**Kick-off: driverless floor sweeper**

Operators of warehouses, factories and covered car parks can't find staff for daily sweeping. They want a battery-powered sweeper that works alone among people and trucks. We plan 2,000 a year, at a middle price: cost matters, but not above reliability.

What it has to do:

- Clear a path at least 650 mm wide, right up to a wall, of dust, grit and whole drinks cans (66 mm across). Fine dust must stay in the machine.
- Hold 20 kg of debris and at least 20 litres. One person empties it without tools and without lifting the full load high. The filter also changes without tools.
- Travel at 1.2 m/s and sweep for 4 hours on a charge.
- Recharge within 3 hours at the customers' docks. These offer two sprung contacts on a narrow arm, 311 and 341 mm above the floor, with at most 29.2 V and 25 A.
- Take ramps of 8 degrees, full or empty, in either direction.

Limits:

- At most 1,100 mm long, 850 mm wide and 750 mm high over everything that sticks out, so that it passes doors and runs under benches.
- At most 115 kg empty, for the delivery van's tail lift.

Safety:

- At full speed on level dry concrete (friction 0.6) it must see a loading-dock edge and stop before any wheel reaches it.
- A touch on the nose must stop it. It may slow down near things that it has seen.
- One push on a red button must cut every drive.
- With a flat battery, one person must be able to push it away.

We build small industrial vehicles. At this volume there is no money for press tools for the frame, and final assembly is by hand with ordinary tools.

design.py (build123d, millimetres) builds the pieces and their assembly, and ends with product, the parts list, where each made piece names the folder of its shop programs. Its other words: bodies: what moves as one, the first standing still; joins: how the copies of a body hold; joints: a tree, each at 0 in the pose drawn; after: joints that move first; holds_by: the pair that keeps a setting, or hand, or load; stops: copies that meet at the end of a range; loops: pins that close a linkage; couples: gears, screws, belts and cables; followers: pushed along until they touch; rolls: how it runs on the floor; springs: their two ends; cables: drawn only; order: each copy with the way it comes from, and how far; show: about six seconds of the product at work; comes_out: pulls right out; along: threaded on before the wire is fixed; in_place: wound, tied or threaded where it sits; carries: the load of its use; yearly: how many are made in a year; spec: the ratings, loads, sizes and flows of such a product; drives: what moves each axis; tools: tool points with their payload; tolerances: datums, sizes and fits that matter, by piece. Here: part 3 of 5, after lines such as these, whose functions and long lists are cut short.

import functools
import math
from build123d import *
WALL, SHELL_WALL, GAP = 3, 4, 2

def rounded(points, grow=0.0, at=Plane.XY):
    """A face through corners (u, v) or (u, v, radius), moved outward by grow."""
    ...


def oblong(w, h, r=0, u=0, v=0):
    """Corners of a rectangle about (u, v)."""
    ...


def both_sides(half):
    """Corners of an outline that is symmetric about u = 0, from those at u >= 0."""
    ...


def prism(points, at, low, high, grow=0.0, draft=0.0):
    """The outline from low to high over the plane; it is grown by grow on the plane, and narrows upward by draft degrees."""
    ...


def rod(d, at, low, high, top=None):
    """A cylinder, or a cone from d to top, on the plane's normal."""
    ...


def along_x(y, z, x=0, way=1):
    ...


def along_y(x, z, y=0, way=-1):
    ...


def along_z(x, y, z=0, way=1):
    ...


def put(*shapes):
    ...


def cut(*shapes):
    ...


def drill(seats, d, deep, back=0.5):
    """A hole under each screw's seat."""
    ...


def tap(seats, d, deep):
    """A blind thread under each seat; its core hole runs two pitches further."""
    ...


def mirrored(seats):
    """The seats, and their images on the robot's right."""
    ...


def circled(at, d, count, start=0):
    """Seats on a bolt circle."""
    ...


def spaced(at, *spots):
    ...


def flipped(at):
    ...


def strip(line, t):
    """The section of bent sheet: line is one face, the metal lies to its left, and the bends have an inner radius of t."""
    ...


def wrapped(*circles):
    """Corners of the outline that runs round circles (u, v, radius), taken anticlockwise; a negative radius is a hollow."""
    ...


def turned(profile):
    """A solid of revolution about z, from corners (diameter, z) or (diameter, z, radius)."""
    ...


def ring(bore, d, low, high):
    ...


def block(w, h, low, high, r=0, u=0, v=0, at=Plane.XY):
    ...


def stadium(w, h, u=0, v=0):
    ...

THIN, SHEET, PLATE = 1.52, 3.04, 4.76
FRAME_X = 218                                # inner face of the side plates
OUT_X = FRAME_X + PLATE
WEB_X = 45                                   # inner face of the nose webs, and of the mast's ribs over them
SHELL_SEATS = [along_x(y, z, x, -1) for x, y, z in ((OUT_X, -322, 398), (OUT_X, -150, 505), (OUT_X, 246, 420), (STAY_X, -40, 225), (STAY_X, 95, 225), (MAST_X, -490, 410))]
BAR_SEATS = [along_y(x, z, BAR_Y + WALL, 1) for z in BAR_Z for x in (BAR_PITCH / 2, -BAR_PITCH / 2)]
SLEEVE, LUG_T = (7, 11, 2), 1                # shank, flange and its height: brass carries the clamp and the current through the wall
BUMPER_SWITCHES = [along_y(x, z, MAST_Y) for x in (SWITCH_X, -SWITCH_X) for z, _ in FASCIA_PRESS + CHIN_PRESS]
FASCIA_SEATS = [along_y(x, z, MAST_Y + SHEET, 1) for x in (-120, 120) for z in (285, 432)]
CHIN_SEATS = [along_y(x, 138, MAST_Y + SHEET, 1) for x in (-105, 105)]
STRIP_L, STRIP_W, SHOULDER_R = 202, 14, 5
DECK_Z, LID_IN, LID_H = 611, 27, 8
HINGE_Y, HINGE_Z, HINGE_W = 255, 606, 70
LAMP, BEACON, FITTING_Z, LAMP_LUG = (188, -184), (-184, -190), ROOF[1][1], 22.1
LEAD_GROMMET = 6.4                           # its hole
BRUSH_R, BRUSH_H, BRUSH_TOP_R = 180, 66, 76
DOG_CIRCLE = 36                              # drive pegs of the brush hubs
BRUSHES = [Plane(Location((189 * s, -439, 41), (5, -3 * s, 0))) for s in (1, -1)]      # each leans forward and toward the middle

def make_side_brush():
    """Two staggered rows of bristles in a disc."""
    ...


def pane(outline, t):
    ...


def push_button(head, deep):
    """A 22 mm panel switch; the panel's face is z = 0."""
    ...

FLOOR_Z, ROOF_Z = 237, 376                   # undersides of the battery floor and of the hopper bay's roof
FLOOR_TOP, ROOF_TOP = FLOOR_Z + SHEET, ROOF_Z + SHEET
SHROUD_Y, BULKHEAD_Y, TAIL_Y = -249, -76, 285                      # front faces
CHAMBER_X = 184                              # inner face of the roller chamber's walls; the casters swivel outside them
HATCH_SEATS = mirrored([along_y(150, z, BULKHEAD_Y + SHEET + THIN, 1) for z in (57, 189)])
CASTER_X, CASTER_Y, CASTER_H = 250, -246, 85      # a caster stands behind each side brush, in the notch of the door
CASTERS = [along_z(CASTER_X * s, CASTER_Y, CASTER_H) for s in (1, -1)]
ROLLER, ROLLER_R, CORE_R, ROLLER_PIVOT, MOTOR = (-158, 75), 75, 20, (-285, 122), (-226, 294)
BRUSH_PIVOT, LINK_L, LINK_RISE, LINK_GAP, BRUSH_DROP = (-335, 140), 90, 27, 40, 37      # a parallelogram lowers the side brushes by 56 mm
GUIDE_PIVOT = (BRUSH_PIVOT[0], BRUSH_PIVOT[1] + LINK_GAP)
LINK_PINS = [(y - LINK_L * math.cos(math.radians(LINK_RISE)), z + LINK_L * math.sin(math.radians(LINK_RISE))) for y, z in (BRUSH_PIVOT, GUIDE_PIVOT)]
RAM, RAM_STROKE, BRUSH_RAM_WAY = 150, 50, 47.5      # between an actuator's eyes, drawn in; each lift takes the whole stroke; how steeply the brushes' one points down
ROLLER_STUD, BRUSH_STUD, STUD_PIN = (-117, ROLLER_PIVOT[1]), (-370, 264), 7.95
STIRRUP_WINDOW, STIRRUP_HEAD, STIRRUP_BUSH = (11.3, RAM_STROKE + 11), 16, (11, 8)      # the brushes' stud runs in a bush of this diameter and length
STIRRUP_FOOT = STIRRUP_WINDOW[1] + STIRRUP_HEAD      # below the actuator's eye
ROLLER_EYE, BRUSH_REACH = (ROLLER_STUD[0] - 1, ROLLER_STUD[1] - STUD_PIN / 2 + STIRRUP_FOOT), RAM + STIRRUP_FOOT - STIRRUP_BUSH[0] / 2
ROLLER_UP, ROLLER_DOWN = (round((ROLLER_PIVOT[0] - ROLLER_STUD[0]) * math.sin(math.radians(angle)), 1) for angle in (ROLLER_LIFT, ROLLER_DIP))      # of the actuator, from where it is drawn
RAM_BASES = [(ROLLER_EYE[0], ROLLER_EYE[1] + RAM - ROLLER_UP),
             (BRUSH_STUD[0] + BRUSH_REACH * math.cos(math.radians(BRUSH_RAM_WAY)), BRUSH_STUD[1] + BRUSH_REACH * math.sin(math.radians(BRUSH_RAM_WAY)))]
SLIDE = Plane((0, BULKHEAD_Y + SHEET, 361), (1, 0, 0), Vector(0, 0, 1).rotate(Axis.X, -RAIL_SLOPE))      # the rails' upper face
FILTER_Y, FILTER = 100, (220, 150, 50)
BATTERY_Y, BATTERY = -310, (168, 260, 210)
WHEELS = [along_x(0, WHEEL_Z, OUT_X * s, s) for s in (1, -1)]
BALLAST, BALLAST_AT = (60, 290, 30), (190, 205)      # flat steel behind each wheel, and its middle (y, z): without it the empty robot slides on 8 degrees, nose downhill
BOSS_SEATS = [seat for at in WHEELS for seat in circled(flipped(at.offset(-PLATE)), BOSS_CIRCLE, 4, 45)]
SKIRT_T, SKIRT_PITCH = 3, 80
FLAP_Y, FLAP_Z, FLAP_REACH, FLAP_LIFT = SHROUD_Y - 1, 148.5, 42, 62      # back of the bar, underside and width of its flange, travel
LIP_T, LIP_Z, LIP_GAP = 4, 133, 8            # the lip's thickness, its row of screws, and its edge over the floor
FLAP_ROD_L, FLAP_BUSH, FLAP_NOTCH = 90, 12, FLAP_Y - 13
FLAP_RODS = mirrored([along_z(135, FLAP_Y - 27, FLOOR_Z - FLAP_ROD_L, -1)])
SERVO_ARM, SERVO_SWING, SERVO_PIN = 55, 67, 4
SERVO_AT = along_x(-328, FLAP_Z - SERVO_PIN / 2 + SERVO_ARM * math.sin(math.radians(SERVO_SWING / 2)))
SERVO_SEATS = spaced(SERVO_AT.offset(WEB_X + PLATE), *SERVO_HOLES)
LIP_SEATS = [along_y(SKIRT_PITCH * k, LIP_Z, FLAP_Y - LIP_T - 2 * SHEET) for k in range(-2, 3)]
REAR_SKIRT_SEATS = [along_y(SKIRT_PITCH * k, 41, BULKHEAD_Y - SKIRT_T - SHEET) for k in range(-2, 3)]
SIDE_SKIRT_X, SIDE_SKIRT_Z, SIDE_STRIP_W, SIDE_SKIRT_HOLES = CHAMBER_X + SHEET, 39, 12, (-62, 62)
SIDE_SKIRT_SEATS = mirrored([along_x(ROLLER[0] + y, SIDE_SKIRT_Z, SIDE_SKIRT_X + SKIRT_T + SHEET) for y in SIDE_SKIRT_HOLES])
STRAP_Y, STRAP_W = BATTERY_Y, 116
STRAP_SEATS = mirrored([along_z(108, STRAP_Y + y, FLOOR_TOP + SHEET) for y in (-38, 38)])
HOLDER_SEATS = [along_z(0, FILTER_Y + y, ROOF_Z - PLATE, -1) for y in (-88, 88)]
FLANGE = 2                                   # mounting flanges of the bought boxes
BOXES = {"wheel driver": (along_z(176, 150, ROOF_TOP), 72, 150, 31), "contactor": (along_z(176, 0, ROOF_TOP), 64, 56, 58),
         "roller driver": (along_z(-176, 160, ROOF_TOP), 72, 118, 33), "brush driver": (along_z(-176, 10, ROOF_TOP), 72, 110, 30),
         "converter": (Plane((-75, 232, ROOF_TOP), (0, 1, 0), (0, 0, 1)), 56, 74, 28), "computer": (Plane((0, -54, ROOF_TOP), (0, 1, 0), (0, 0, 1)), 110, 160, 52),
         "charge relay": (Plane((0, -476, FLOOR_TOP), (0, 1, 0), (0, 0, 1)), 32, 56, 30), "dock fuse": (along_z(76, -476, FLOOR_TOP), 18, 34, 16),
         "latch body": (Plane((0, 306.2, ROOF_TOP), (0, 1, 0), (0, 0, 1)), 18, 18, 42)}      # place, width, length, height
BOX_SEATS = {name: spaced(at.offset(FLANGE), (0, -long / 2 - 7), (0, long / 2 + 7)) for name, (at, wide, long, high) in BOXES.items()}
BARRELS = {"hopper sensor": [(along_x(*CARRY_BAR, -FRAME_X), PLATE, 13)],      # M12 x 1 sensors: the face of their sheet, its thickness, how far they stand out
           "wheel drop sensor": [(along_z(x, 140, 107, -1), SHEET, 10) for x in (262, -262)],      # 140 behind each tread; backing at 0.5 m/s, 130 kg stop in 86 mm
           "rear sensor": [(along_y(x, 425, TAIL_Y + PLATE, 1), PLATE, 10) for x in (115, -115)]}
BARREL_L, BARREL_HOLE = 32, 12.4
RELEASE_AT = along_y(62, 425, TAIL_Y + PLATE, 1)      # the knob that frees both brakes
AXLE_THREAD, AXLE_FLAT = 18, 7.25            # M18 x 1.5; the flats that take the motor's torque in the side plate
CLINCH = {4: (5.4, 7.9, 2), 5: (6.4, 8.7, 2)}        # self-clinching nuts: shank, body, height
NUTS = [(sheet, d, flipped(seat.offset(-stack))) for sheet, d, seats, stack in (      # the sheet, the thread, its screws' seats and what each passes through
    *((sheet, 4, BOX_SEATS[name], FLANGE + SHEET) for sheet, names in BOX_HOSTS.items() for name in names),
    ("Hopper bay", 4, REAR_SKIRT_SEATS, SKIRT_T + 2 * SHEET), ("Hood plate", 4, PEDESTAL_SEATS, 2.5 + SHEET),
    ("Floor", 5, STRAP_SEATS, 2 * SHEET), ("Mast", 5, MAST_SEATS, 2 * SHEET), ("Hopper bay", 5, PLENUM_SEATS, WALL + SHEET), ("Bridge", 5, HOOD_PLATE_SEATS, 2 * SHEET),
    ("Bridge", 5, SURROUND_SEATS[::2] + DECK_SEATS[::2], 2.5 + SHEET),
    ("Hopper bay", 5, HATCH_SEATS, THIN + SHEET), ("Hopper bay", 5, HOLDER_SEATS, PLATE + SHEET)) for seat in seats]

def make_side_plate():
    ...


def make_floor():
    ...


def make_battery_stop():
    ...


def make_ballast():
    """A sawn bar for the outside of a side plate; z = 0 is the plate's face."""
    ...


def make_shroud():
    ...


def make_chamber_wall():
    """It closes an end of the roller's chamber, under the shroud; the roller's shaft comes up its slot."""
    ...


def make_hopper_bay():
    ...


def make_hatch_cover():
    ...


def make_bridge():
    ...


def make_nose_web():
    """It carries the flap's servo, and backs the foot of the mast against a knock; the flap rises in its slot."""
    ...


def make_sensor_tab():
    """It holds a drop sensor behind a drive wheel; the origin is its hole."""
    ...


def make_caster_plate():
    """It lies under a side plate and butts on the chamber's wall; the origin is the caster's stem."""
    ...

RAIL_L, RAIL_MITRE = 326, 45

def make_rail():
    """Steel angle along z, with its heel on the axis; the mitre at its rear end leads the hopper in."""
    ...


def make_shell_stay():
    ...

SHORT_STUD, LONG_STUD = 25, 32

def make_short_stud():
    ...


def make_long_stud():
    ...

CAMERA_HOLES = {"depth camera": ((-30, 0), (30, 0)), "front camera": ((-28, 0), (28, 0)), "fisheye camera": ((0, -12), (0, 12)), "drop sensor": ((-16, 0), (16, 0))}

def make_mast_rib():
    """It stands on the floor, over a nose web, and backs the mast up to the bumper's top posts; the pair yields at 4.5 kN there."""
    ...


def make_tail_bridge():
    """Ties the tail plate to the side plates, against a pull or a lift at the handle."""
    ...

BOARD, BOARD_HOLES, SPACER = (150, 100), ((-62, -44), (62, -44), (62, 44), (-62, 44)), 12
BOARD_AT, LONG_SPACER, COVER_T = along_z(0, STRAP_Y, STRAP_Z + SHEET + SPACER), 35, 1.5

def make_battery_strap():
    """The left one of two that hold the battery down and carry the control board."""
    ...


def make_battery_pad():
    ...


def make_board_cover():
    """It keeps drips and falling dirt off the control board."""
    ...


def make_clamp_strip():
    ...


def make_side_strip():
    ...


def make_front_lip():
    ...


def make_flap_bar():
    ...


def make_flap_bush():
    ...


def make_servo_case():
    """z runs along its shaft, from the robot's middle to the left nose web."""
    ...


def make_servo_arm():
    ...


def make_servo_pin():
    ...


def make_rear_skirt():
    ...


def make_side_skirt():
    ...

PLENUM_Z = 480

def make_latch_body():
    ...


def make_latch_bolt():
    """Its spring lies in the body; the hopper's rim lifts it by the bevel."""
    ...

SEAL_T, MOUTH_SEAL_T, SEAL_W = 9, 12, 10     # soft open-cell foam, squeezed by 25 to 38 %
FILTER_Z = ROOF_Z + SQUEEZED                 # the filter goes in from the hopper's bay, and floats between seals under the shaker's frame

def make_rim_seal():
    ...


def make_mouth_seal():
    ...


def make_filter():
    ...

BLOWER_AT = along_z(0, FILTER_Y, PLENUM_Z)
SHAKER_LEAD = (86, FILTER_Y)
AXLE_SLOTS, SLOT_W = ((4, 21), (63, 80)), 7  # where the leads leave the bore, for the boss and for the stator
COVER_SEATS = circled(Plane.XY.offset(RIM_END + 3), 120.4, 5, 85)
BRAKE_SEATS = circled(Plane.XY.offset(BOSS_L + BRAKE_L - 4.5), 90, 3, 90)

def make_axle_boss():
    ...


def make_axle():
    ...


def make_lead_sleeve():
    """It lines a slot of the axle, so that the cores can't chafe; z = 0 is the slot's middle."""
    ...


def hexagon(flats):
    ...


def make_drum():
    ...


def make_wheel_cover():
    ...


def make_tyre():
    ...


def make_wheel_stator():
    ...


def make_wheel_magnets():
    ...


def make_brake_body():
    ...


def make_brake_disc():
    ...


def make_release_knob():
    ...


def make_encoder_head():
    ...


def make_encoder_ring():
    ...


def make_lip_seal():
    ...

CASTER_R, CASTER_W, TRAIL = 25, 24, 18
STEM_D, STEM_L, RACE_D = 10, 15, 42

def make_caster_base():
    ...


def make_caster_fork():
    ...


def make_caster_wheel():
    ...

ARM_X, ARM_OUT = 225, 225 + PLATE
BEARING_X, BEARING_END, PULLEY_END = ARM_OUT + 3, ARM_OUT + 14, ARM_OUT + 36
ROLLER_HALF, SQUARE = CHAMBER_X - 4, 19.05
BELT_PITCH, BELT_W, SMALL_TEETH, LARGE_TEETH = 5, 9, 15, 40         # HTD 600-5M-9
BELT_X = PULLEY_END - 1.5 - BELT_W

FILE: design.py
HOUSING = ((26, -3.5), (29, -3.5), (30, -3), (30, 0), (64, 0), (64, 4.5), (63, 5), (44, 5), (44, 13.5), (43, 14), (36, 14), (34.98, 13.5), (34.98, 3), (26, 3))
HOUSINGS = [Plane((ARM_OUT * s, *ROLLER), (0, s, 0), (s, 0, 0)) for s in (1, -1)]
HOUSING_HOLES = circled(Plane.XY.offset(5), 54, 3, 90)
HOUSING_SEATS = [Plane(at.location * hole.location) for at in HOUSINGS for hole in HOUSING_HOLES]
BELT_LINE = Plane((ARM_OUT, *ROLLER), (0, MOTOR[0] - ROLLER[0], MOTOR[1] - ROLLER[1]), (1, 0, 0))
SPAN = math.dist(MOTOR, ROLLER)
MOTOR_HOLES = circled(spaced(BELT_LINE, (SPAN, 0))[0], 70, 4, 45)
MOTOR_PIVOT, MOTOR_SEATS, MOTOR_SWING = MOTOR_HOLES[3], MOTOR_HOLES[1:3], 10      # to tension the belt, the motor swings on a shoulder screw; the two screws that clamp it lie behind the left door
PIVOT_D, PIVOT_L = 7, 5                      # DIN 923 M5
GUARD_HOLES, GUARD_POST_L, GUARD_STUD = ((62, 0), (160, 0)), 38, 8      # the guard's spacers stand between the belt's runs
GUARD_POSTS = spaced(BELT_LINE, *GUARD_HOLES)
SHELL_SCREWS = (-133, 0, 133)
ROLLER_SHELL_SEATS = [Plane((13, 0, z), (0, 1, 0), (1, 0, 0)) for z in SHELL_SCREWS]
SHAFT_END = PULLEY_END - 0.5
ROLLER_ENDS = ((18, ROLLER_HALF + 2, BEARING_X), (15, BEARING_X, SHAFT_END), (15, BEARING_X, BEARING_END - 0.5))      # diameter, from, to: both, left, right
DRIVE_PIN, PULLEY_GRUB = (4, BEARING_END + 5), along_x(0, -16, 9.3)      # the pin's diameter and place
TORQUE_SHAFT = ((0, -ARM_X), (19, -ARM_X), (19.95, -ARM_X + 0.5), (19.95, -FRAME_X + 6), (20.637, -FRAME_X + 7.5))
ARM_HOLES, END_TAP = ((5.5, 0), (-5.5, 0)), 12.5
PIN_HOLES, ARM_PIN, PIN_DEEP = ((0, 6.5), (0, -6.5)), (4, 12), 9      # two dowels clock each arm on its shaft and take the torque
ARM_SEATS = [seat for pivot in (ROLLER_PIVOT, BRUSH_PIVOT) for seat in mirrored(spaced(along_x(*pivot, ARM_OUT), *ARM_HOLES))]
PIN_SEATS = [seat for pivot in (ROLLER_PIVOT, BRUSH_PIVOT) for seat in mirrored(spaced(along_x(*pivot, ARM_OUT), *PIN_HOLES))]


def make_roller_shaft():
    (d, low, high), left, right = ROLLER_ENDS
    with BuildPart() as shaft:
        add(block(SQUARE, SQUARE, -low, low))
        add(turned(((0, -right[2]), (14, -right[2]), (15, -right[2] + 0.5), (15, -high), (d, -high), (d, high), (15, high), (15, left[2] - 0.5), (14, left[2]), (0, left[2]))))
        drill([along_x(0, DRIVE_PIN[1], 8)], DRIVE_PIN[0] - 0.02, 16)
        drill(ROLLER_SHELL_SEATS, 5.5, 24)
        tap([flipped(Plane.XY.offset(-right[2]))], 6, END_TAP)
    return shaft.part


def roller_half(tapped):
    """Half of the roller: a shell with four rows of tufts, whose ends lead and so sweep toward the middle."""
    with BuildPart() as half:
        add(rod(2 * CORE_R, Plane.XY, -ROLLER_HALF, ROLLER_HALF) & block(60, 60, -300, 300, 0, 30.1))
        cut(block(SQUARE, SQUARE + 0.2, -300, 300))
        tuft = prism(((CORE_R - 3, -3.5), (ROLLER_R - 0.2, -6.5), (ROLLER_R - 0.2, 6.5), (CORE_R - 3, 3.5)), Plane.XZ, -0.75, 0.75)
        put(*(tuft.moved(Location((0, 0, z))).rotate(Axis.Z, row * 45 - 55.5 - abs(z) / 8) for row in range(4) for z in range(-175, 176, 14) if all(abs(z - s) > 8 for s in SHELL_SCREWS) or row in (0, 3)))
        drill(ROLLER_SHELL_SEATS, 5 if tapped else 5.5, 8, 14)
        if not tapped:
            cut(*(rod(9.5, seat, 0, 14) for seat in ROLLER_SHELL_SEATS))
    return half.part


def make_roller_shell():
    return roller_half(False)


def make_tapped_roller_shell():
    return roller_half(True)


def make_bearing_housing():
    with BuildPart() as housing:
        add(turned(HOUSING))
        drill(HOUSING_HOLES, 5.5, 6)
    return housing.part


def make_torque_shaft():
    with BuildPart() as shaft:
        add(turned((*TORQUE_SHAFT, *((d, -z) for d, z in TORQUE_SHAFT[::-1]))))
        for end in (along_z(0, 0, ARM_X * way, way) for way in (1, -1)):
            tap(spaced(end, *ARM_HOLES), 5, END_TAP)
            drill(spaced(end, *PIN_HOLES), ARM_PIN[0] - 0.02, PIN_DEEP)
            cut(*(rod(0.2, seat, -PIN_DEEP - 1.1, -PIN_DEEP, ARM_PIN[0] - 0.2) for seat in spaced(end, *PIN_HOLES)))      # the drill's point
    return shaft.part


def roller_arm(top):
    """An arm on the left, from the torque shaft to the roller and up to a circle; it arches over the caster."""
    with BuildPart() as arm:
        add(prism(wrapped((*ROLLER, 35), top, (*ROLLER_PIVOT, 18), (-221, 80, -24)), along_x(0, 0), ARM_X, ARM_OUT))
        drill(ARM_SEATS[:2], 5.3, 6)
        drill(PIN_SEATS[:2], ARM_PIN[0] + 0.02, 6)
        drill(HOUSINGS[:1], 30.2, 6)
        drill(HOUSING_SEATS[:3], 5, 11)
    return arm.part


def make_motor_arm():
    with BuildPart() as arm:
        add(roller_arm((*MOTOR, 46)))
        for seat, d in (*((seat, 5.8) for seat in MOTOR_SEATS), (spaced(BELT_LINE, (SPAN, 0))[0], 30.6)):      # slots about the motor's pivot
            radius = seat.origin - MOTOR_PIVOT.origin
            cut(prism(stadium(d, d + radius.length * math.radians(MOTOR_SWING)), Plane(seat.origin, radius, seat.z_dir), -6, 1))
        drill([MOTOR_PIVOT], PIVOT_D + 0.2, 6)
        drill(GUARD_POSTS, 5, 6)
        drill([along_x(-240, 170, ARM_OUT)], 48, 6)
    return arm.part


def make_idler_arm():
    with BuildPart() as arm:
        add(roller_arm((*ROLLER_STUD, 14)))
        drill([along_x(*ROLLER_STUD, ARM_OUT)], 10.2, 6)
    return arm.part


def make_stirrup():
    """It hangs from the actuator's eye, at the origin."""
    wide, long = STIRRUP_WINDOW
    with BuildPart() as link:
        add(prism(oblong(wide + 14, STIRRUP_FOOT + 19, 9, 0, (3 - STIRRUP_FOOT) / 2), Plane.XY, 0, PLATE))
        cut(block(wide, long, -1, 6, 3, 0, -STIRRUP_HEAD - long / 2))
        drill([Plane.XY], 8, 1, 6)
    return link.part


def make_stirrup_bush():
    d, long = STIRRUP_BUSH
    return ring(8.02, d, -long / 2, long / 2)


def make_roller_motor():
    """z = 0 is its flange."""
    with BuildPart() as motor:
        add(turned(((0, -104), (74, -104), (78, -100), (78, -10), (80, -10), (80, 0), (30, 0), (30, 3), (10.05, 3), (10.05, -60), (0, -60))))
        with BuildSketch(Plane.XY.offset(-92)):
            with PolarLocations(39, 20):
                Rectangle(5, 5)
        extrude(amount=76, mode=Mode.SUBTRACT)
        drill(circled(Plane.XY, 70, 4, 45), 5, 9)
    return motor.part


def make_motor_shaft():
    with BuildPart() as shaft:
        add(rod(10, Plane.XY, -59.95, PULLEY_END - ARM_X))
        cut(block(4, 12, 18, 45, 0, 6.3))
    return shaft.part


def tip_radius(teeth):
    return teeth * BELT_PITCH / math.tau - 0.57


def pulley(teeth, bore, hub, long):
    """z = 0 is its outer face."""
    r = tip_radius(teeth)
    with BuildPart() as wheel:
        add(rod(2 * r, Plane.XY, -BELT_W - 2, -1))
        with BuildSketch(Plane.XY.offset(-BELT_W - 2)):
            with PolarLocations(r - 0.6, teeth):
                Circle(1.55)
        extrude(amount=BELT_W + 1, mode=Mode.SUBTRACT)
        put(*(rod(2 * r + 5, Plane.XY, z, z + 1) for z in (-1, -BELT_W - 3)), rod(hub, Plane.XY, -long, -BELT_W - 3))
        drill([Plane.XY], bore, long + 1)
    return wheel.part


def make_large_pulley():
    with BuildPart() as wheel:
        add(pulley(LARGE_TEETH, 15.02, 22, PULLEY_END - BEARING_END))
        drill([along_x(0, DRIVE_PIN[1] - PULLEY_END, 12)], DRIVE_PIN[0], 24)
    return wheel.part


def make_small_pulley():
    with BuildPart() as wheel:
        add(pulley(SMALL_TEETH, 10.02, 20, 20))
        drill([PULLEY_GRUB], 4, 6, 2)
    return wheel.part


def make_arm_pin():
    d, long = ARM_PIN
    return turned(((0, 0), (d - 0.8, 0), (d, 0.4), (d, long - 0.4), (d - 0.8, long), (0, long)))


def make_drive_pin():
    return rod(DRIVE_PIN[0], Plane.XY, 0, 20)


def belt_outline(grow):
    return wrapped((0, 0, tip_radius(LARGE_TEETH) + grow), (SPAN, 0, tip_radius(SMALL_TEETH) + grow))


def make_belt():
    with BuildPart() as belt:
        extrude(rounded(belt_outline(1.75)), BELT_W)
        extrude(rounded(belt_outline(0.02)), BELT_W, mode=Mode.SUBTRACT)
    return belt.part


# The guard is a tray round the belt and both clamping screws, and stays on the arm. Its flat cover swings upright and comes out through the left door, and the belt after it.
GUARD_WALL, GUARD_COVER_T = 2.2, 2
BELT_GUARD_H, GUARD_CLAMP = GUARD_WALL + GUARD_POST_L, BELT_LINE.to_local_coords(MOTOR_SEATS[0].origin)
GUARD_HEAD = ((GUARD_CLAMP.X, -GUARD_CLAMP.Y, 11.5), (SPAN, 0, 21.5), (GUARD_CLAMP.X, GUARD_CLAMP.Y, 11.5))
GUARD_R = 38                                 # inside, round the large pulley

GUARD_ROOM = wrapped((0, 0, GUARD_R), *GUARD_HEAD)


def belt_guard_body(inset=0.0):
    return prism(GUARD_ROOM, Plane.XY, inset, BELT_GUARD_H + bool(inset), GUARD_WALL - inset, -1)


def make_belt_guard():
    with BuildPart() as guard:
        add(belt_guard_body())
        cut(belt_guard_body(GUARD_WALL))
        cut(rod(2 * GUARD_R - 7, Plane.XY, -1, 3), prism(wrapped(*GUARD_HEAD), Plane.XY, -1, 3, -1.5))
        drill(spaced(Plane.XY.offset(GUARD_WALL), *GUARD_HOLES), 5.5, 3)
    return guard.part


def make_belt_cover():
    with BuildPart() as cover:
        extrude(rounded(GUARD_ROOM, 1.5), GUARD_COVER_T, dir=(0, 0, 1))
        drill(spaced(Plane.XY, *GUARD_HOLES), 5.5, 1, 3)
    return cover.part


def flanged_bush(bore, d, flange, long):
    """z = 0 is under its flange; it is 0.05 tight in its reamed seat."""
    return turned(((bore, 1.5 - long), (d - 0.6, 1.5 - long), (d + 0.05, 2.1 - long), (d + 0.05, 0), (flange, 0), (flange, 1.5), (bore, 1.5)))


def make_shaft_bush():
    return flanged_bush(20.02, 23, 30, 7)


def make_link_bush():
    return flanged_bush(10.04, 13, 16, 10)


def make_ram_case():
    """A lift actuator along z, from its rear eye; the pins lie along x."""
    with BuildPart() as case:
        add(rod(16, along_x(0, 0), -5, 5))
        put(block(10, 16, 0, 12), block(30, 62, 11, 36, 14, 0, 16), rod(24, Plane.XY, 36, RAM - 14), rod(28, along_z(0, 31), 36, 96))
        cut(rod(8, along_x(0, 0), -6, 6), rod(16.06, Plane.XY, 44, RAM))
    return case.part


def make_ram_rod():
    with BuildPart() as ram:
        add(rod(16, Plane.XY, 44.05, RAM - 11))
        put(block(10, 12, RAM - 12, RAM), rod(16, along_x(0, RAM), -5, 5))
        cut(rod(8, along_x(0, RAM), -6, 6))
    return ram.part


# ---------------------------------------------------------------- side brushes: z runs up from the bristles' tips
CARRIAGE_H, LINK_R, SHOULDER_L = 94, 11, 12
GEAR_H, HUB_H = CARRIAGE_H + PLATE, (BRUSH_H + 3, 90)
GEAR_CIRCLE, CUP_D, CUP_H, CUP_CIRCLE, SHAFT_FLATS = 44, 114, 21, 68, 12
GEAR_SEATS = [flipped(seat) for at in BRUSHES for seat in circled(at.offset(CARRIAGE_H), GEAR_CIRCLE, 4, 45)]      # the heads bear on steel, through the cups
CUP_SEATS = [flipped(seat) for at in BRUSHES for seat in circled(at.offset(CARRIAGE_H - 2.5), CUP_CIRCLE, 2, 90)]
CUP_HOLES = [Plane(Vector(CUP_D / 2, 0, CARRIAGE_H - CUP_H + 5).rotate(Axis.Z, 18 * k), (0, 0, 1), Vector(1, 0, 0).rotate(Axis.Z, 18 * k)) for k in range(20)]


def make_carriage():
    """The plate that carries both gearmotors."""
    wing = BRUSHES[0].offset(CARRIAGE_H)
    across = Plane((0, wing.origin.Y, wing.origin.Z), (1, 0, 0), -wing.y_dir)
    knee, tip = (across.to_local_coords(wing.from_local_coords((x, 0, 0))) for x in (-90, 40))
    with BuildPart() as plate:
        add(prism(strip(((-tip.X, tip.Y), (-knee.X, knee.Y), (knee.X, knee.Y), (tip.X, tip.Y)), PLATE), across, -62, 42))
        for s, at in zip((1, -1), BRUSHES):
            for scrap in (((-200, 22), (-45, 22), (-5, 62), (-5, 70), (-200, 70)), ((-200, -26), (-45, -26), (-20, -42), (-20, -50), (-200, -50)), ((18, -42), (40, -20), (49, -20), (49, -50), (18, -50))):
                cut(prism([(x * s, y) for x, y in scrap], at.offset(CARRIAGE_H), -5, 20))
            drill([at.offset(GEAR_H)], 28.2, 6)
        drill(GEAR_SEATS, 5.5, 6)
        drill(CUP_SEATS, 4, 9)
    return plate.part


def make_cheek():
    """Stands on each end of the carriage and takes its two pins."""
    top, (y, z), (stud_y, stud_z) = BRUSHES[0].offset(GEAR_H), LINK_PINS[1], BRUSH_STUD
    foot = lambda at: (at, top.origin.Z - (top.z_dir.X * (OUT_X - top.origin.X) + top.z_dir.Y * (at - top.origin.Y)) / top.z_dir.Z)
    with BuildPart() as cheek:
        add(prism((foot(-450), foot(-388), (stud_y + 12, stud_z + 13, 11), (stud_y - 12, stud_z + 13, 8), (y - 13, z + 6, 14)), along_x(0, 0), FRAME_X, OUT_X))
        drill([along_x(*pin, OUT_X) for pin in LINK_PINS], 8, 6)
        drill([along_x(*BRUSH_STUD, OUT_X)], 10.2, 6)
    return cheek.part


def make_drive_link():
    """The lower link; a torque shaft keeps the left and the right one in step."""
    with BuildPart() as link:
        add(prism(wrapped((*BRUSH_PIVOT, 15), (*LINK_PINS[0], LINK_R)), along_x(0, 0), ARM_X, ARM_OUT))
        drill(ARM_SEATS[4:6], 5.3, 6)
        drill(PIN_SEATS[4:6], ARM_PIN[0] + 0.02, 6)
        drill([along_x(*LINK_PINS[0], ARM_OUT)], 13, 6)
    return link.part


def make_guide_link():
    with BuildPart() as link:
        add(prism(wrapped((*GUIDE_PIVOT, LINK_R), (*LINK_PINS[1], LINK_R)), along_x(0, 0), ARM_X, ARM_OUT))
        drill([along_x(*spot, ARM_OUT) for spot in (GUIDE_PIVOT, LINK_PINS[1])], 13, 6)
    return link.part


def make_gearmotor_case():
    with BuildPart() as case:
        add(turned(((15.05, -3), (28, -3), (28, 0), (57, 0), (57, 46), (53, 46), (53, 49), (57, 49), (57, 104), (52, 108), (0, 108), (0, 24), (15.05, 24))))
        drill(circled(flipped(Plane.XY), GEAR_CIRCLE, 4, 45), 5, 10)
    return case.part


def make_gearmotor_shaft():
    low, high = HUB_H[0] + 1 - GEAR_H, HUB_H[1] - GEAR_H
    with BuildPart() as shaft:
        add(turned(((0, low), (11, low), (14, low + 1), (14, high), (0, high))) & prism(hexagon(SHAFT_FLATS), Plane.XY, low, high))
        put(rod(15, Plane.XY, high, 23.95))
        drill([flipped(Plane.XY.offset(low))], 6, 13)
    return shaft.part


def make_brush_hub():
    low, high = HUB_H
    with BuildPart() as hub:
        add(turned(((0, low), (50, low), (50, low + 3), (20.4, low + 3), (20, high), (0, high))))
        put(*(rod(4.6, seat, -5, 1, 5) for seat in circled(Plane.XY.offset(low), DOG_CIRCLE, 2)))
        seat = Plane.XY.offset(high - 7)     # it is pressed on here; below, the hexagon has draft
        cut(prism(hexagon(SHAFT_FLATS - 0.09), seat, 0, 8), prism(hexagon(SHAFT_FLATS - 0.09), seat, low - high + 6, 0, 0, 0.55))
    return hub.part


@functools.cache
def cup_body(inset=0.0):
    return rod(CUP_D - 2 * inset, Plane.XY, CARRIAGE_H - CUP_H - bool(inset), CARRIAGE_H - inset, CUP_D - 1 - 2 * inset)


def cup_moulding():
    with BuildPart() as cup:
        add(cup_body())
        cut(cup_body(2.5))
        drill([Plane.XY.offset(CARRIAGE_H)], 24, 3)
        drill(circled(Plane.XY.offset(CARRIAGE_H), GEAR_CIRCLE, 4, 45), 10, 3)
        drill(circled(Plane.XY.offset(CARRIAGE_H), CUP_CIRCLE, 2, 90), 4.5, 3)
    return cup.part


def make_brush_cup():
    with BuildPart() as cup:
        add(cup_moulding())
        drill(CUP_HOLES, 3, 4)
    return cup.part


# ---------------------------------------------------------------- electrics
BATTERY_POSTS, POST_H = ((50, 105), (-50, 105), (50, -105), (-50, -105)), 12      # load and charge, plus and minus; the two pairs are one port of its protection board
POSTS = [Plane((x, BATTERY_Y + y, FLOOR_TOP + BATTERY[2] + POST_H), (x, 0, 0), (0, 0, 1)) for x, y in BATTERY_POSTS]      # x points outward
TAB_T = 2                                    # of the fuses and lugs on them


def make_battery():
    w, long, high = BATTERY
    with BuildPart() as pack:
        add(block(w, long, 0, high, 6))
        cut(block(w + 2, long + 2, high - 26, high - 24).cut(block(w - 2, long - 2, 0, high, 5)))
        put(*(rod(16, along_z(x, y), high, high + POST_H) for x, y in BATTERY_POSTS), block(20, 12, high, high + 8, 2, 0, 105))
        drill(spaced(Plane.XY.offset(high + POST_H), *BATTERY_POSTS), 8, POST_H)
    return pack.part


def box(name, fins=0, plugs=0):
    """A bought unit in a case with two flanges."""
    at, wide, long, high = BOXES[name]
    with BuildPart() as case:
        add(block(min(wide, 40), long + 26, 0, FLANGE, 4))
        put(block(wide, long, 0, high, 3))
        for k in range(fins):
            cut(block(3, long - 40, high - 5, high + 1, 0, (k - (fins - 1) / 2) * 7))
        for k in range(plugs):
            put(*(block(11, 10, high, high + 8, 1, (k - (plugs - 1) / 2) * 15, s * (long / 2 - 10)) for s in (1, -1)))
        drill(spaced(Plane.XY.offset(FLANGE), (0, -long / 2 - 7), (0, long / 2 + 7)), 4.5, 3)
    return case.part


def make_wheel_driver():
    return box("wheel driver", 8, 3)


def make_roller_driver():
    return box("roller driver", 8, 3)


def make_brush_driver():
    return box("brush driver", 8, 3)


def make_contactor():
    return box("contactor", 0, 4)


def make_charge_relay():
    return box("charge relay", 0, 2)


def make_dock_fuse():
    return box("dock fuse", 0, 1)


def make_fuse():
    """It sits on a post of the battery, so that no lead is unfused."""
    with BuildPart() as fuse:
        add(block(48, 20, 0, TAB_T, 4, 14))
        put(block(22, 22, 0, 20, 3, 27))
        drill([Plane.XY], 8.4, 1, 3)
    return fuse.part


def make_post_lug():
    with BuildPart() as lug:
        add(block(26, 16, 0, TAB_T, 6, 5))
        put(rod(10, along_x(0, 5), 12, 28))
        drill([Plane.XY], 8.4, 1, 3)
    return lug.part


def make_contact_lug():
    """A ring lug whose barrel stands up beside the screw."""
    with BuildPart() as lug:
        add(block(17, 9, 0, LUG_T, 4, 4))
        put(rod(7, along_z(9, 0), 0, 14))
        drill([Plane.XY], 4.3, 1, 3)
    return lug.part


def make_contact_sleeve():
    shank, flange, high = SLEEVE
    return turned(((4.3, -WALL), (shank, -WALL), (shank, 0), (flange, 0), (flange, high), (4.3, high)))


def make_barrel_sensor():
    """z = 0 is its face."""
    return turned(((0, 0), (11, 0), (12, -0.5), (12, -BARREL_L), (0, -BARREL_L)))


def make_converter():
    return box("converter", 6, 1)


def make_computer():
    return box("computer", 13, 5)


def make_main_switch():
    with BuildPart() as switch:
        add(push_button(((0, 8), (34, 8), (38, 0)), 30))
        put(block(8, 34, 7, 22, 3))
    return switch.part


def camera(name, wide, high, deep, lenses):
    with BuildPart() as unit:
        add(block(wide, high, 0, deep, 5))
        cut(*(rod(10, along_z(x, 0), deep - 1, deep + 1) for x in lenses))
        drill(spaced(flipped(Plane.XY), *CAMERA_HOLES[name]), 4, 7)
    return unit.part


def make_depth_camera():
    return camera("depth camera", 90, 18, 13, (-28, 0, 28))


def make_front_camera():
    return camera("front camera", 124, 29, 30, (-47, -18, 18, 47))


def make_fisheye_camera():
    with BuildPart() as unit:
        add(camera("fisheye camera", 30, 34, 18, ()))
        put(rod(22, Plane.XY, 18, 35), Solid.make_sphere(12, Plane.XY.offset(30), 0, 90) & block(30, 30, 35, 44))
    return unit.part


def make_drop_sensor():
    return camera("drop sensor", 44, 20, 20, (-9, 9))


BOARD_T, LED_BOARD = 1.6, (STRIP_L - 14, STRIP_W)


def make_control_board():
    with BuildPart() as board:
        add(block(*BOARD, 0, BOARD_T, 3))
        drill(spaced(Plane.XY, *BOARD_HOLES), 3.2, 1, 3)
    return board.part


def make_led_board():
    return pane(oblong(*LED_BOARD), BOARD_T)


# ---------------------------------------------------------------- standard parts
def screw(d, long, head, high, crown, socket, point=0.6):
    """A screw with its head on z = 0; crown is the diameter of the head's top."""
    with BuildPart() as part:
        add(turned(((0, -long), (max(d - 2 * point, 1) if point < 1 else 0.2 * d, -long), (d, point - long), (d, 0), (head, 0), (head, high * (0.9 if crown > 0.8 * head else 0.3)), (crown, high), (0, high))))
        with BuildSketch(Plane.XY.offset(high)):
            if socket:
                RegularPolygon(socket / 2, 6, major_radius=False)
            else:
                Rectangle(d, d / 4)
                Rectangle(d / 4, d)
        extrude(amount=-high * 0.55, mode=Mode.SUBTRACT)
    return part.part


def cap_screw(d, long):
    head, key = {3: (5.5, 2.5), 4: (7, 3), 5: (8.5, 4), 6: (10, 5), 8: (13, 6)}[d]
    return screw(d, long, head, d, 0.9 * head, key, min(0.12 * d, 0.6))


def button_screw(d, long):
    head, key = {3: (5.7, 2), 4: (7.6, 2.5), 5: (9.5, 3), 6: (10.5, 4)}[d]
    return screw(d, long, head, 0.55 * d, 0.55 * head, key, min(0.12 * d, 0.6))


def tapping_screw(d, long):
    return screw(d, long, 1.9 * d, 0.83 * d, 1.25 * d, 0, 0.8 * d)


def set_screw(d, long):
    with BuildPart() as grub:
        add(turned(((0, 0), (d, 0), (d, 0.5 - long), (d - 1, -long), (0, -long))))
        with BuildSketch():
            RegularPolygon(d / 4, 6, major_radius=False)
        extrude(amount=-0.4 * long, mode=Mode.SUBTRACT)
    return grub.part


def shoulder_screw(long):
    """ISO 7379, 10 across and M8."""
    with BuildPart() as pin:
        add(screw(9.98, long, 16, 7, 15, 5, 0.2))
        put(rod(8, Plane.XY, -long - 13, -long))
    return pin.part


def make_motor_pivot():
    with BuildPart() as pin:
        add(turned(((0, -PIVOT_L - 7), (4, -PIVOT_L - 7), (5, -PIVOT_L - 6.5), (5, -PIVOT_L), (PIVOT_D - 0.02, -PIVOT_L), (PIVOT_D - 0.02, 0), (11, 0), (11, 2.7, 0.5), (0, 2.7))))
        cut(block(12, 1.2, 1.4, 3))
    return pin.part


def make_wing_screw():
    with BuildPart() as wing:
        add(turned(((0, -16), (5, -16), (6, -15.5), (6, 0), (18, 0), (12, 9), (0, 9))))
        put(prism(both_sides(((5, 2), (17, 10, 2), (14, 18, 2), (4, 9))), Plane.XZ, -1.5, 1.5))
    return wing.part


def make_thumb_screw():
    return turned(((0, -10), (4, -10), (5, -9.5), (5, 0), (19, 0), (20, 0.5), (20, 3.5), (19, 4), (0, 4)))


def hex_nut(d, flats, high):
    with BuildPart() as nut:
        with BuildSketch():
            RegularPolygon(flats / 2, 6, major_radius=False)
            Circle(d / 2, mode=Mode.SUBTRACT)
        extrude(amount=high)
    return nut.part


def make_beacon_nut():
    return hex_nut(12, 18, 6)


def make_switch_nut():
    return hex_nut(22, 27, 5)


def clinch_nut(d):
    shank, body, high = CLINCH[d]
    return turned(((d, -0.9), (shank, -0.9), (shank, 0), (body, 0), (body, high), (d, high)))


SPACER_STUD = 6


def spacer(long, d=3, flats=5.5, deep=7, stud=SPACER_STUD):
    with BuildPart() as post:
        with BuildSketch():
            RegularPolygon(flats / 2, 6, major_radius=False)
        extrude(amount=long)
        put(rod(d, Plane.XY, -stud, 0))
        drill([Plane.XY.offset(long)], d, deep)
    return post.part


MOUNT_H = 8                                  # from a cable mount's foot to the middle of its tie


def make_cable_mount():
    """The leads run along y."""
    with BuildPart() as mount:
        add(block(19, 19, 0, 2, 2))
        put(rod(14, along_y(0, MOUNT_H), -2, 2))
        cut(rod(11, along_y(0, MOUNT_H), -3, 3))
    return mount.part


def make_end_washer():
    return ring(6.4, 18, 0, 1.6)


def make_lead_grommet():
    return turned(((3.1, -3), (8, -3), (9, -WALL / 2), (LEAD_GROMMET, -WALL / 2), (LEAD_GROMMET, WALL / 2), (9, WALL / 2), (8, 3), (3.1, 3)))


def make_e_clip():
    with BuildPart() as clip:
        add(ring(6, 12, 0, 0.7))
        cut(prism(((0, -2.5), (7, -3.2), (7, 3.2), (0, 2.5)), Plane.XY, -1, 1))
    return clip.part


def bearing_rings(bore, d, wide, middle):
    """The inner and the outer ring of a ball bearing."""
    return ring(bore, middle, 0, wide), turned(((middle + 3, 0), (d, 0), (d, wide), (middle + 3, wide), (middle + 3, wide - 0.3), (middle + 0.1, wide - 0.3), (middle + 0.1, 0.3), (middle + 3, 0.3)))


# ---------------------------------------------------------------- places
LONG_STUDS = [along_x(*ROLLER_STUD, -ARM_OUT, -1), along_x(*RAM_BASES[0], -OUT_X, -1), along_x(*BRUSH_STUD, -FRAME_X)]      # the roller's actuator hangs outside the right side plate, the brushes' one inside
SHORT_STUD_AT = along_x(*RAM_BASES[1], -FRAME_X)
RAM_EYES = [*(at.offset(LONG_STUD) for at in LONG_STUDS[:2]), SHORT_STUD_AT.offset(SHORT_STUD), LONG_STUDS[2].offset(LONG_STUD)]
RAMS = [Plane(eye.origin, (1, 0, 0), Vector(0, *end) - Vector(0, *base)) for eye, base, end in zip(RAM_EYES[1:], RAM_BASES, (ROLLER_EYE, BRUSH_STUD))]
STIRRUPS = [Plane(ram.offset(RAM + out).origin, stud.z_dir.cross(ram.z_dir), stud.z_dir).offset(5) for ram, out, stud in zip(RAMS, (-ROLLER_UP, 0), LONG_STUDS[::2])]
PIVOTS = mirrored([along_x(*spot, OUT_X) for spot in (*LINK_PINS, GUIDE_PIVOT)])       # where the links' shoulder screws sit
MOTOR_AT, ROLLER_AT = spaced(BELT_LINE, (SPAN, 0, -PLATE))[0], along_x(*ROLLER)
SHELL_HEADS = mirrored([seat.offset(PLATE if k < 3 else SHEET) for k, seat in enumerate(SHELL_SEATS)])
IDLER_END = along_x(*ROLLER, -BEARING_END, -1)
RAIL_AT = SLIDE.from_local_coords((0, RAIL_L / 2 + 3, 0))
NOSE_SEATS = FASCIA_SEATS + CHIN_SEATS
LUG_SEATS = [Plane(seat.offset(SLEEVE[2]).origin, (-seat.origin.X, 0, 0), seat.z_dir) for seat in BAR_SEATS]      # x points to the middle
SENSOR_NUTS = [*(nut for places in BARRELS.values() for at, t, _ in places for nut in (at, flipped(at.offset(-t)))), flipped(RELEASE_AT.offset(-PLATE)), *BUMPER_SWITCHES]
COVER_AT = BOARD_AT.offset(BOARD_T + LONG_SPACER)
PLUG_X, PLUG_Y = 68, 43                      # sockets along the control board's edges: the way out, their pitch, their names
PLUG_ROWS = (((0, 1), 14, ("beacon", "right brake", "shaker", "supply", "stop 1", "stop 2", "coil", "left brake")),
             ((0, -1), 14, ("right strip", "right bumper", "drop", "relay", "dock", "left bumper", "left strip", "lamp")),
             ((1, 0), 13, ("bus", "battery", "computer", "rear", "start", "wheel drop")), ((-1, 0), 19, ("flap", "brush ram", "roller ram", "converter")))
PLUGS = {name: (u * PLUG_X + abs(v) * (k - (len(row) - 1) / 2) * pitch, v * PLUG_Y + abs(u) * (k - (len(row) - 1) / 2) * pitch) for (u, v), pitch, row in PLUG_ROWS for k, name in enumerate(row)}
LED_PLUG = 84
SERVO_ARM_AT = SERVO_AT.location * Rot(0, 0, -SERVO_SWING / 2)
LID_MOUNTS = mirrored([along_z(44, 212, DECK_Z - WALL, -1)])      # the lid's leads are tied near its hinge and on the blower, and hang in a loop between
BLOWER_MOUNTS, LID_LOOP = spaced(BLOWER_AT.offset(48), (42, 38), (-42, 38)), (201, 233, 495)      # the loop's two legs, and its lowest point


if __name__ == "__main__":
    side_plate, nose_web, rail, shell_stay, short_stud, long_stud = make_side_plate(), make_nose_web(), make_rail(), make_shell_stay(), make_short_stud(), make_long_stud()
    axle_boss, axle, drum, wheel_cover, tyre = make_axle_boss(), make_axle(), make_drum(), make_wheel_cover(), make_tyre()
    side_brush, camera_eye = make_side_brush(), make_fisheye_camera()
    wheel_bearing, cover_bearing, roller_bearing = bearing_rings(20, 42, 12, 27), bearing_rings(15, 32, 9, 20.4), bearing_rings(15, 35, 11, 21.4)      # 6004, 6002, 6202
    m4x8, m5x10, m5x12, tapper = cap_screw(4, 8), cap_screw(5, 10), cap_screw(5, 12), tapping_screw(4.2, 13)
    here, lid_top, hinge = Location(), Pos(0, 0, DECK_Z), Pos(0, HINGE_Y, HINGE_Z)
    assembly = Compound(children=[
        here * side_plate,  # Side plate-1
        Pos(-FRAME_X - OUT_X, 0, 0) * side_plate,  # Side plate-2
        here * make_floor(),  # Floor-1
        here * make_shroud(),  # Shroud-1
        here * make_hopper_bay(),  # Hopper bay-1
        here * make_bridge(),  # Bridge-1
        *[Pos(x, 0, 0) * nose_web for x in (WEB_X, -WEB_X - PLATE)],  # Nose web
        *[Pos(x, 0, 0) * make_mast_rib() for x in (WEB_X, -WEB_X - PLATE)],  # Mast rib
        *[Location(at.origin, (0, 0, turn)) * make_sensor_tab() for (at, _, _), turn in zip(BARRELS["wheel drop sensor"], (0, 180))],  # Sensor tab
        *[at * make_caster_plate() for at in (CASTERS[0], Plane(CASTERS[1].offset(PLATE).origin, (-1, 0, 0), (0, 0, -1)))],  # Caster plate
        *[Pos(x, 0, 0) * make_chamber_wall() for x in (CHAMBER_X, -SIDE_SKIRT_X)],  # Chamber wall
        here * make_battery_stop(),  # Battery stop-1
        *[along_x(*BALLAST_AT, OUT_X * s, s) * make_ballast() for s in (1, -1)],  # Ballast
        here * make_tail_bridge(),  # Tail bridge-1
        *[seat * clinch_nut(4) for _, d, seat in NUTS if d == 4],  # Small clinch nut
        *[seat * clinch_nut(5) for _, d, seat in NUTS if d == 5],  # Clinch nut
        *[Plane(RAIL_AT + Vector(FRAME_X * s, 0, 0), leg, -SLIDE.y_dir) * rail for s, leg in ((1, (-1, 0, 0)), (-1, -SLIDE.z_dir))],  # Rail
        *[seat * shell_stay for seat in mirrored(SHELL_SEATS[3:5])],  # Shell stay
        SHORT_STUD_AT * short_stud,  # Short stud-1
        *[at * long_stud for at in LONG_STUDS],  # Long stud
        here * make_flap_bar(),  # Flap bar-1
        *[at.offset(-1.5) * make_flap_bush() for at in FLAP_RODS],  # Flap bush
        *[at * shoulder_screw(FLAP_ROD_L) for at in FLAP_RODS],  # Flap rod
        *[flipped(at.offset(-FLAP_ROD_L - SHEET)) * hex_nut(8, 13, 6.8) for at in FLAP_RODS],  # Flap nut
        SERVO_AT * make_servo_case(),  # Flap servo-1
        SERVO_ARM_AT * make_servo_arm(),  # Servo arm-1
        SERVO_ARM_AT * Pos(SERVO_ARM, 0, 0) * make_servo_pin(),  # Servo pin-1
        *[seat * cap_screw(4, 10) for seat in SERVO_SEATS],  # Servo screw
        along_y(0, LIP_Z, FLAP_Y - SHEET) * make_front_lip(),  # Front lip-1
        *[seat * button_screw(4, 10) for seat in LIP_SEATS],  # Lip screw
        along_y(0, REAR_SKIRT_SEATS[0].origin.Z, BULKHEAD_Y) * make_rear_skirt(),  # Rear skirt-1
        *[seats[2].offset(-SHEET) * make_clamp_strip() for seats in (LIP_SEATS, REAR_SKIRT_SEATS)],  # Clamp strip
        *[seat * button_screw(4, 12) for seat in REAR_SKIRT_SEATS],  # Strip screw
        *[along_x(ROLLER[0], SIDE_SKIRT_Z, x) * make_side_skirt() for x in (SIDE_SKIRT_X, -SIDE_SKIRT_X - SKIRT_T)],  # Side skirt
        *[along_x(ROLLER[0], SIDE_SKIRT_Z, (SIDE_SKIRT_X + SKIRT_T) * s, s) * make_side_strip() for s in (1, -1)],  # Side strip
        *[seat * button_screw(4, 10) for seat in SIDE_SKIRT_SEATS],  # Skirt screw
        here * make_hatch_cover(),  # Hatch cover-1
        *[seat * make_thumb_screw() for seat in HATCH_SEATS + HOLDER_SEATS],  # Thumb screw
        *[Pos(*spot, z) * make_lead_grommet() for spot, z in ((SHAKER_LEAD, PLENUM_Z - WALL / 2), (LAMP, FITTING_Z + SHEET / 2))],  # Lead grommet
        Pos(0, 0, ROOF_Z - SEAL_T) * make_rim_seal(),  # Rim seal-1
        along_y(0, 0, BULKHEAD_Y + SHEET + MOUTH_SEAL_T) * make_mouth_seal(),  # Mouth seal-1

        *[at * axle_boss for at in WHEELS],  # Axle boss
        *[seat * cap_screw(6, 20) for seat in BOSS_SEATS],  # Boss screw
        *[at * axle for at in WHEELS],  # Axle
        *[flipped(at.offset(-PLATE)) * hex_nut(AXLE_THREAD, 27, 9) for at in WHEELS],  # Axle nut
        *[at.offset(sum(slot) / 2) * make_lead_sleeve() for at in WHEELS for slot in AXLE_SLOTS],  # Lead sleeve
        *[at * make_brake_body() for at in WHEELS],  # Brake body
        *[at * make_brake_disc() for at in WHEELS],  # Brake disc
        *[at.location * seat.location * cap_screw(4, 20) for at in WHEELS for seat in BRAKE_SEATS],  # Brake screw
        *[at * make_wheel_stator() for at in WHEELS],  # Wheel stator
        *[at * make_wheel_magnets() for at in WHEELS],  # Wheel rotor
        *[at * make_encoder_head() for at in WHEELS],  # Encoder head
        *[at * make_encoder_ring() for at in WHEELS],  # Encoder ring
        *[at * make_lip_seal() for at in WHEELS],  # Lip seal
        *[at.offset(39) * wheel_bearing[0] for at in WHEELS],  # Wheel bearing inner
        *[at.offset(39) * wheel_bearing[1] for at in WHEELS],  # Wheel bearing outer
        *[at.offset(86) * cover_bearing[0] for at in WHEELS],  # Cover bearing inner
        *[at.offset(86) * cover_bearing[1] for at in WHEELS],  # Cover bearing outer
        *[at * drum for at in WHEELS],  # Drum
        *[at * wheel_cover for at in WHEELS],  # Wheel cover
        *[at * tyre for at in WHEELS],  # Tyre
        *[at.location * seat.location * cap_screw(4, 12) for at in WHEELS for seat in COVER_SEATS],  # Cover screw
        *[at * make_caster_base() for at in CASTERS],  # Caster base
        *[at * make_caster_fork() for at in CASTERS],  # Caster fork
        *[along_x(CASTER_Y + TRAIL, CASTER_R, at.origin.X) * make_caster_wheel() for at in CASTERS],  # Caster wheel
        *[at.offset(PLATE) * hex_nut(STEM_D, 16, 8.4) for at in CASTERS],  # Caster nut

        ROLLER_AT * make_roller_shaft(),  # Roller shaft-1
        ROLLER_AT * make_roller_shell(),  # Roller shell-1
        ROLLER_AT.location * Rot(0, 0, 180) * make_tapped_roller_shell(),  # Tapped roller shell-1
        *[ROLLER_AT.location * seat.location * cap_screw(5, 30) for seat in ROLLER_SHELL_SEATS],  # Roller screw
        *[along_x(*pivot) * make_torque_shaft() for pivot in (ROLLER_PIVOT, BRUSH_PIVOT)],  # Torque shaft
        *[along_x(*pivot, OUT_X * s, s) * make_shaft_bush() for pivot in (ROLLER_PIVOT, BRUSH_PIVOT) for s in (1, -1)],  # Shaft bush
        here * make_motor_arm(),  # Motor arm-1

        Pos(-ARM_X - ARM_OUT, 0, 0) * make_idler_arm(),  # Idler arm-1
        *[seat * cap_screw(5, 16) for seat in ARM_SEATS],  # Arm screw
        *[seat.offset(-ARM_PIN[1]) * make_arm_pin() for seat in PIN_SEATS],  # Arm pin
        IDLER_END * make_end_washer(),  # End washer-1
        IDLER_END.offset(1.6) * button_screw(6, 12),  # End screw-1
        *[at * make_bearing_housing() for at in HOUSINGS],  # Bearing housing
        *[at.offset(BEARING_X - ARM_OUT) * roller_bearing[0] for at in HOUSINGS],  # Roller bearing inner
        *[at.offset(BEARING_X - ARM_OUT) * roller_bearing[1] for at in HOUSINGS],  # Roller bearing outer
        *[seat * m5x10 for seat in HOUSING_SEATS],  # Housing screw
        MOTOR_AT * make_roller_motor(),  # Roller motor-1
        MOTOR_AT * make_motor_shaft(),  # Motor shaft-1
        *[seat * m5x12 for seat in MOTOR_SEATS],  # Motor screw
        MOTOR_PIVOT.offset(PIVOT_L - PLATE) * make_motor_pivot(),  # Motor pivot-1
        ROLLER_AT.offset(PULLEY_END) * make_large_pulley(),  # Large pulley-1
        along_y(DRIVE_PIN[1], ROLLER[1], ROLLER[0] + 10) * make_drive_pin(),  # Drive pin-1
        MOTOR_AT.offset(PULLEY_END - ARM_X) * make_small_pulley(),  # Small pulley-1
        MOTOR_AT.offset(PULLEY_END - ARM_X).location * PULLEY_GRUB.location * set_screw(4, 5),  # Pulley screw-1
        BELT_LINE.offset(BELT_X - ARM_OUT) * make_belt(),  # Belt-1
        *[seat.offset(GUARD_WALL) * spacer(GUARD_POST_L, 5, 8, 10, GUARD_STUD) for seat in GUARD_POSTS],  # Guard post
        BELT_LINE * make_belt_guard(),  # Belt guard-1
        BELT_LINE.offset(BELT_GUARD_H) * make_belt_cover(),  # Belt cover-1
        *[seat.offset(BELT_GUARD_H + GUARD_COVER_T) * button_screw(5, 10) for seat in GUARD_POSTS],  # Belt guard screw
        *[at * make_ram_case() for at in RAMS],  # Actuator case
        *[at.offset(out) * make_ram_rod() for at, out in zip(RAMS, (-ROLLER_UP, 0))],  # Actuator rod
        RAM_EYES[3] * make_stirrup_bush(),  # Stirrup bush-1
        *[at * make_stirrup() for at in STIRRUPS],  # Stirrup
        *[flipped(at.offset(-10)) * cap_screw(8, 16) for at in STIRRUPS],  # Stirrup screw
        *[eye.offset(5.125) * make_e_clip() for eye in RAM_EYES],  # Clip

        here * make_carriage(),  # Carriage-1
        *[Pos(x, 0, 0) * make_cheek() for x in (0, -FRAME_X - OUT_X)],  # Cheek
        *[Pos(x, 0, 0) * make_drive_link() for x in (0, -ARM_X - ARM_OUT)],  # Drive link
        *[Pos(x, 0, 0) * make_guide_link() for x in (0, -ARM_X - ARM_OUT)],  # Guide link
        *[flipped(at.offset(ARM_X - OUT_X)) * make_link_bush() for at in PIVOTS],  # Link bush
        *[at.offset(SHOULDER_L) * shoulder_screw(SHOULDER_L) for at in PIVOTS],  # Pivot screw
        *[flipped(at.offset(-PLATE)) * hex_nut(8, 13, 6.8) for at in PIVOTS],  # Pivot nut
        *[at.offset(GEAR_H) * make_gearmotor_case() for at in BRUSHES],  # Gearmotor case
        *[at.offset(GEAR_H) * make_gearmotor_shaft() for at in BRUSHES],  # Gearmotor shaft
        *[at * make_brush_cup() for at in BRUSHES],  # Brush cup
        *[seat * m5x12 for seat in GEAR_SEATS],  # Gearmotor screw
        *[seat * button_screw(4, 6) for seat in CUP_SEATS],  # Cup screw
        *[at * make_brush_hub() for at in BRUSHES],  # Brush hub
        *[at * side_brush for at in BRUSHES],  # Side brush
        *[flipped(at.offset(BRUSH_H - 3)) * make_wing_screw() for at in BRUSHES],  # Wing screw

        Pos(0, BATTERY_Y, FLOOR_TOP) * make_battery(),  # Battery-1
        POSTS[0] * make_fuse(),  # Fuse-1
        POSTS[2] * make_fuse(),  # Charge fuse-1
        *[at * make_post_lug() for at in POSTS[1::2]],  # Post lug
        *[at.offset(TAB_T) * cap_screw(8, 12) for at in POSTS],  # Post screw
        *[Pos(x, STRAP_Y, FLOOR_TOP + BATTERY[2]) * make_battery_pad() for x in (62, -62)],  # Battery pad
        *[at * make_battery_strap() for at in (here, Location((0, 2 * STRAP_Y, 0), (0, 0, 180)))],  # Battery strap
        *[seat * m5x10 for seat in STRAP_SEATS],  # Strap screw
        *[seat * spacer(SPACER) for seat in spaced(BOARD_AT.offset(-SPACER), *BOARD_HOLES)],  # Spacer
        BOARD_AT * make_control_board(),  # Control board-1
        *[seat * spacer(LONG_SPACER) for seat in spaced(BOARD_AT.offset(BOARD_T), *BOARD_HOLES)],  # Long spacer
        COVER_AT * make_board_cover(),  # Board cover-1
        *[seat * cap_screw(3, 6) for seat in spaced(COVER_AT.offset(COVER_T), *BOARD_HOLES)],  # Board screw
        BOXES["wheel driver"][0] * make_wheel_driver(),  # Wheel driver-1
        BOXES["contactor"][0] * make_contactor(),  # Contactor-1
        BOXES["roller driver"][0] * make_roller_driver(),  # Roller driver-1
        BOXES["brush driver"][0] * make_brush_driver(),  # Brush driver-1
        BOXES["converter"][0] * make_converter(),  # Converter-1
        BOXES["computer"][0] * make_computer(),  # Computer-1
        BOXES["charge relay"][0] * make_charge_relay(),  # Charge relay-1
        BOXES["dock fuse"][0] * make_dock_fuse(),  # Dock fuse-1
        BOXES["latch body"][0] * make_latch_body(),  # Latch body-1
        BOXES["latch body"][0] * make_latch_bolt(),  # Latch bolt-1
        *[seat * m4x8 for seats in BOX_SEATS.values() for seat in seats],  # Box screw
        *[at.offset(out) * make_barrel_sensor() for at, _, out in BARRELS["hopper sensor"]],  # Hopper sensor
        *[at.offset(out) * make_barrel_sensor() for at, _, out in BARRELS["wheel drop sensor"]],  # Wheel drop sensor
        *[at.offset(out) * make_barrel_sensor() for at, _, out in BARRELS["rear sensor"]],  # Rear sensor
        RELEASE_AT * make_release_knob(),  # Release knob-1
        *[at * hex_nut(12, 18, 6) for at in SENSOR_NUTS],  # Sensor nut
        Pos(0, FILTER_Y, FILTER_Z) * make_filter(),  # Filter-1
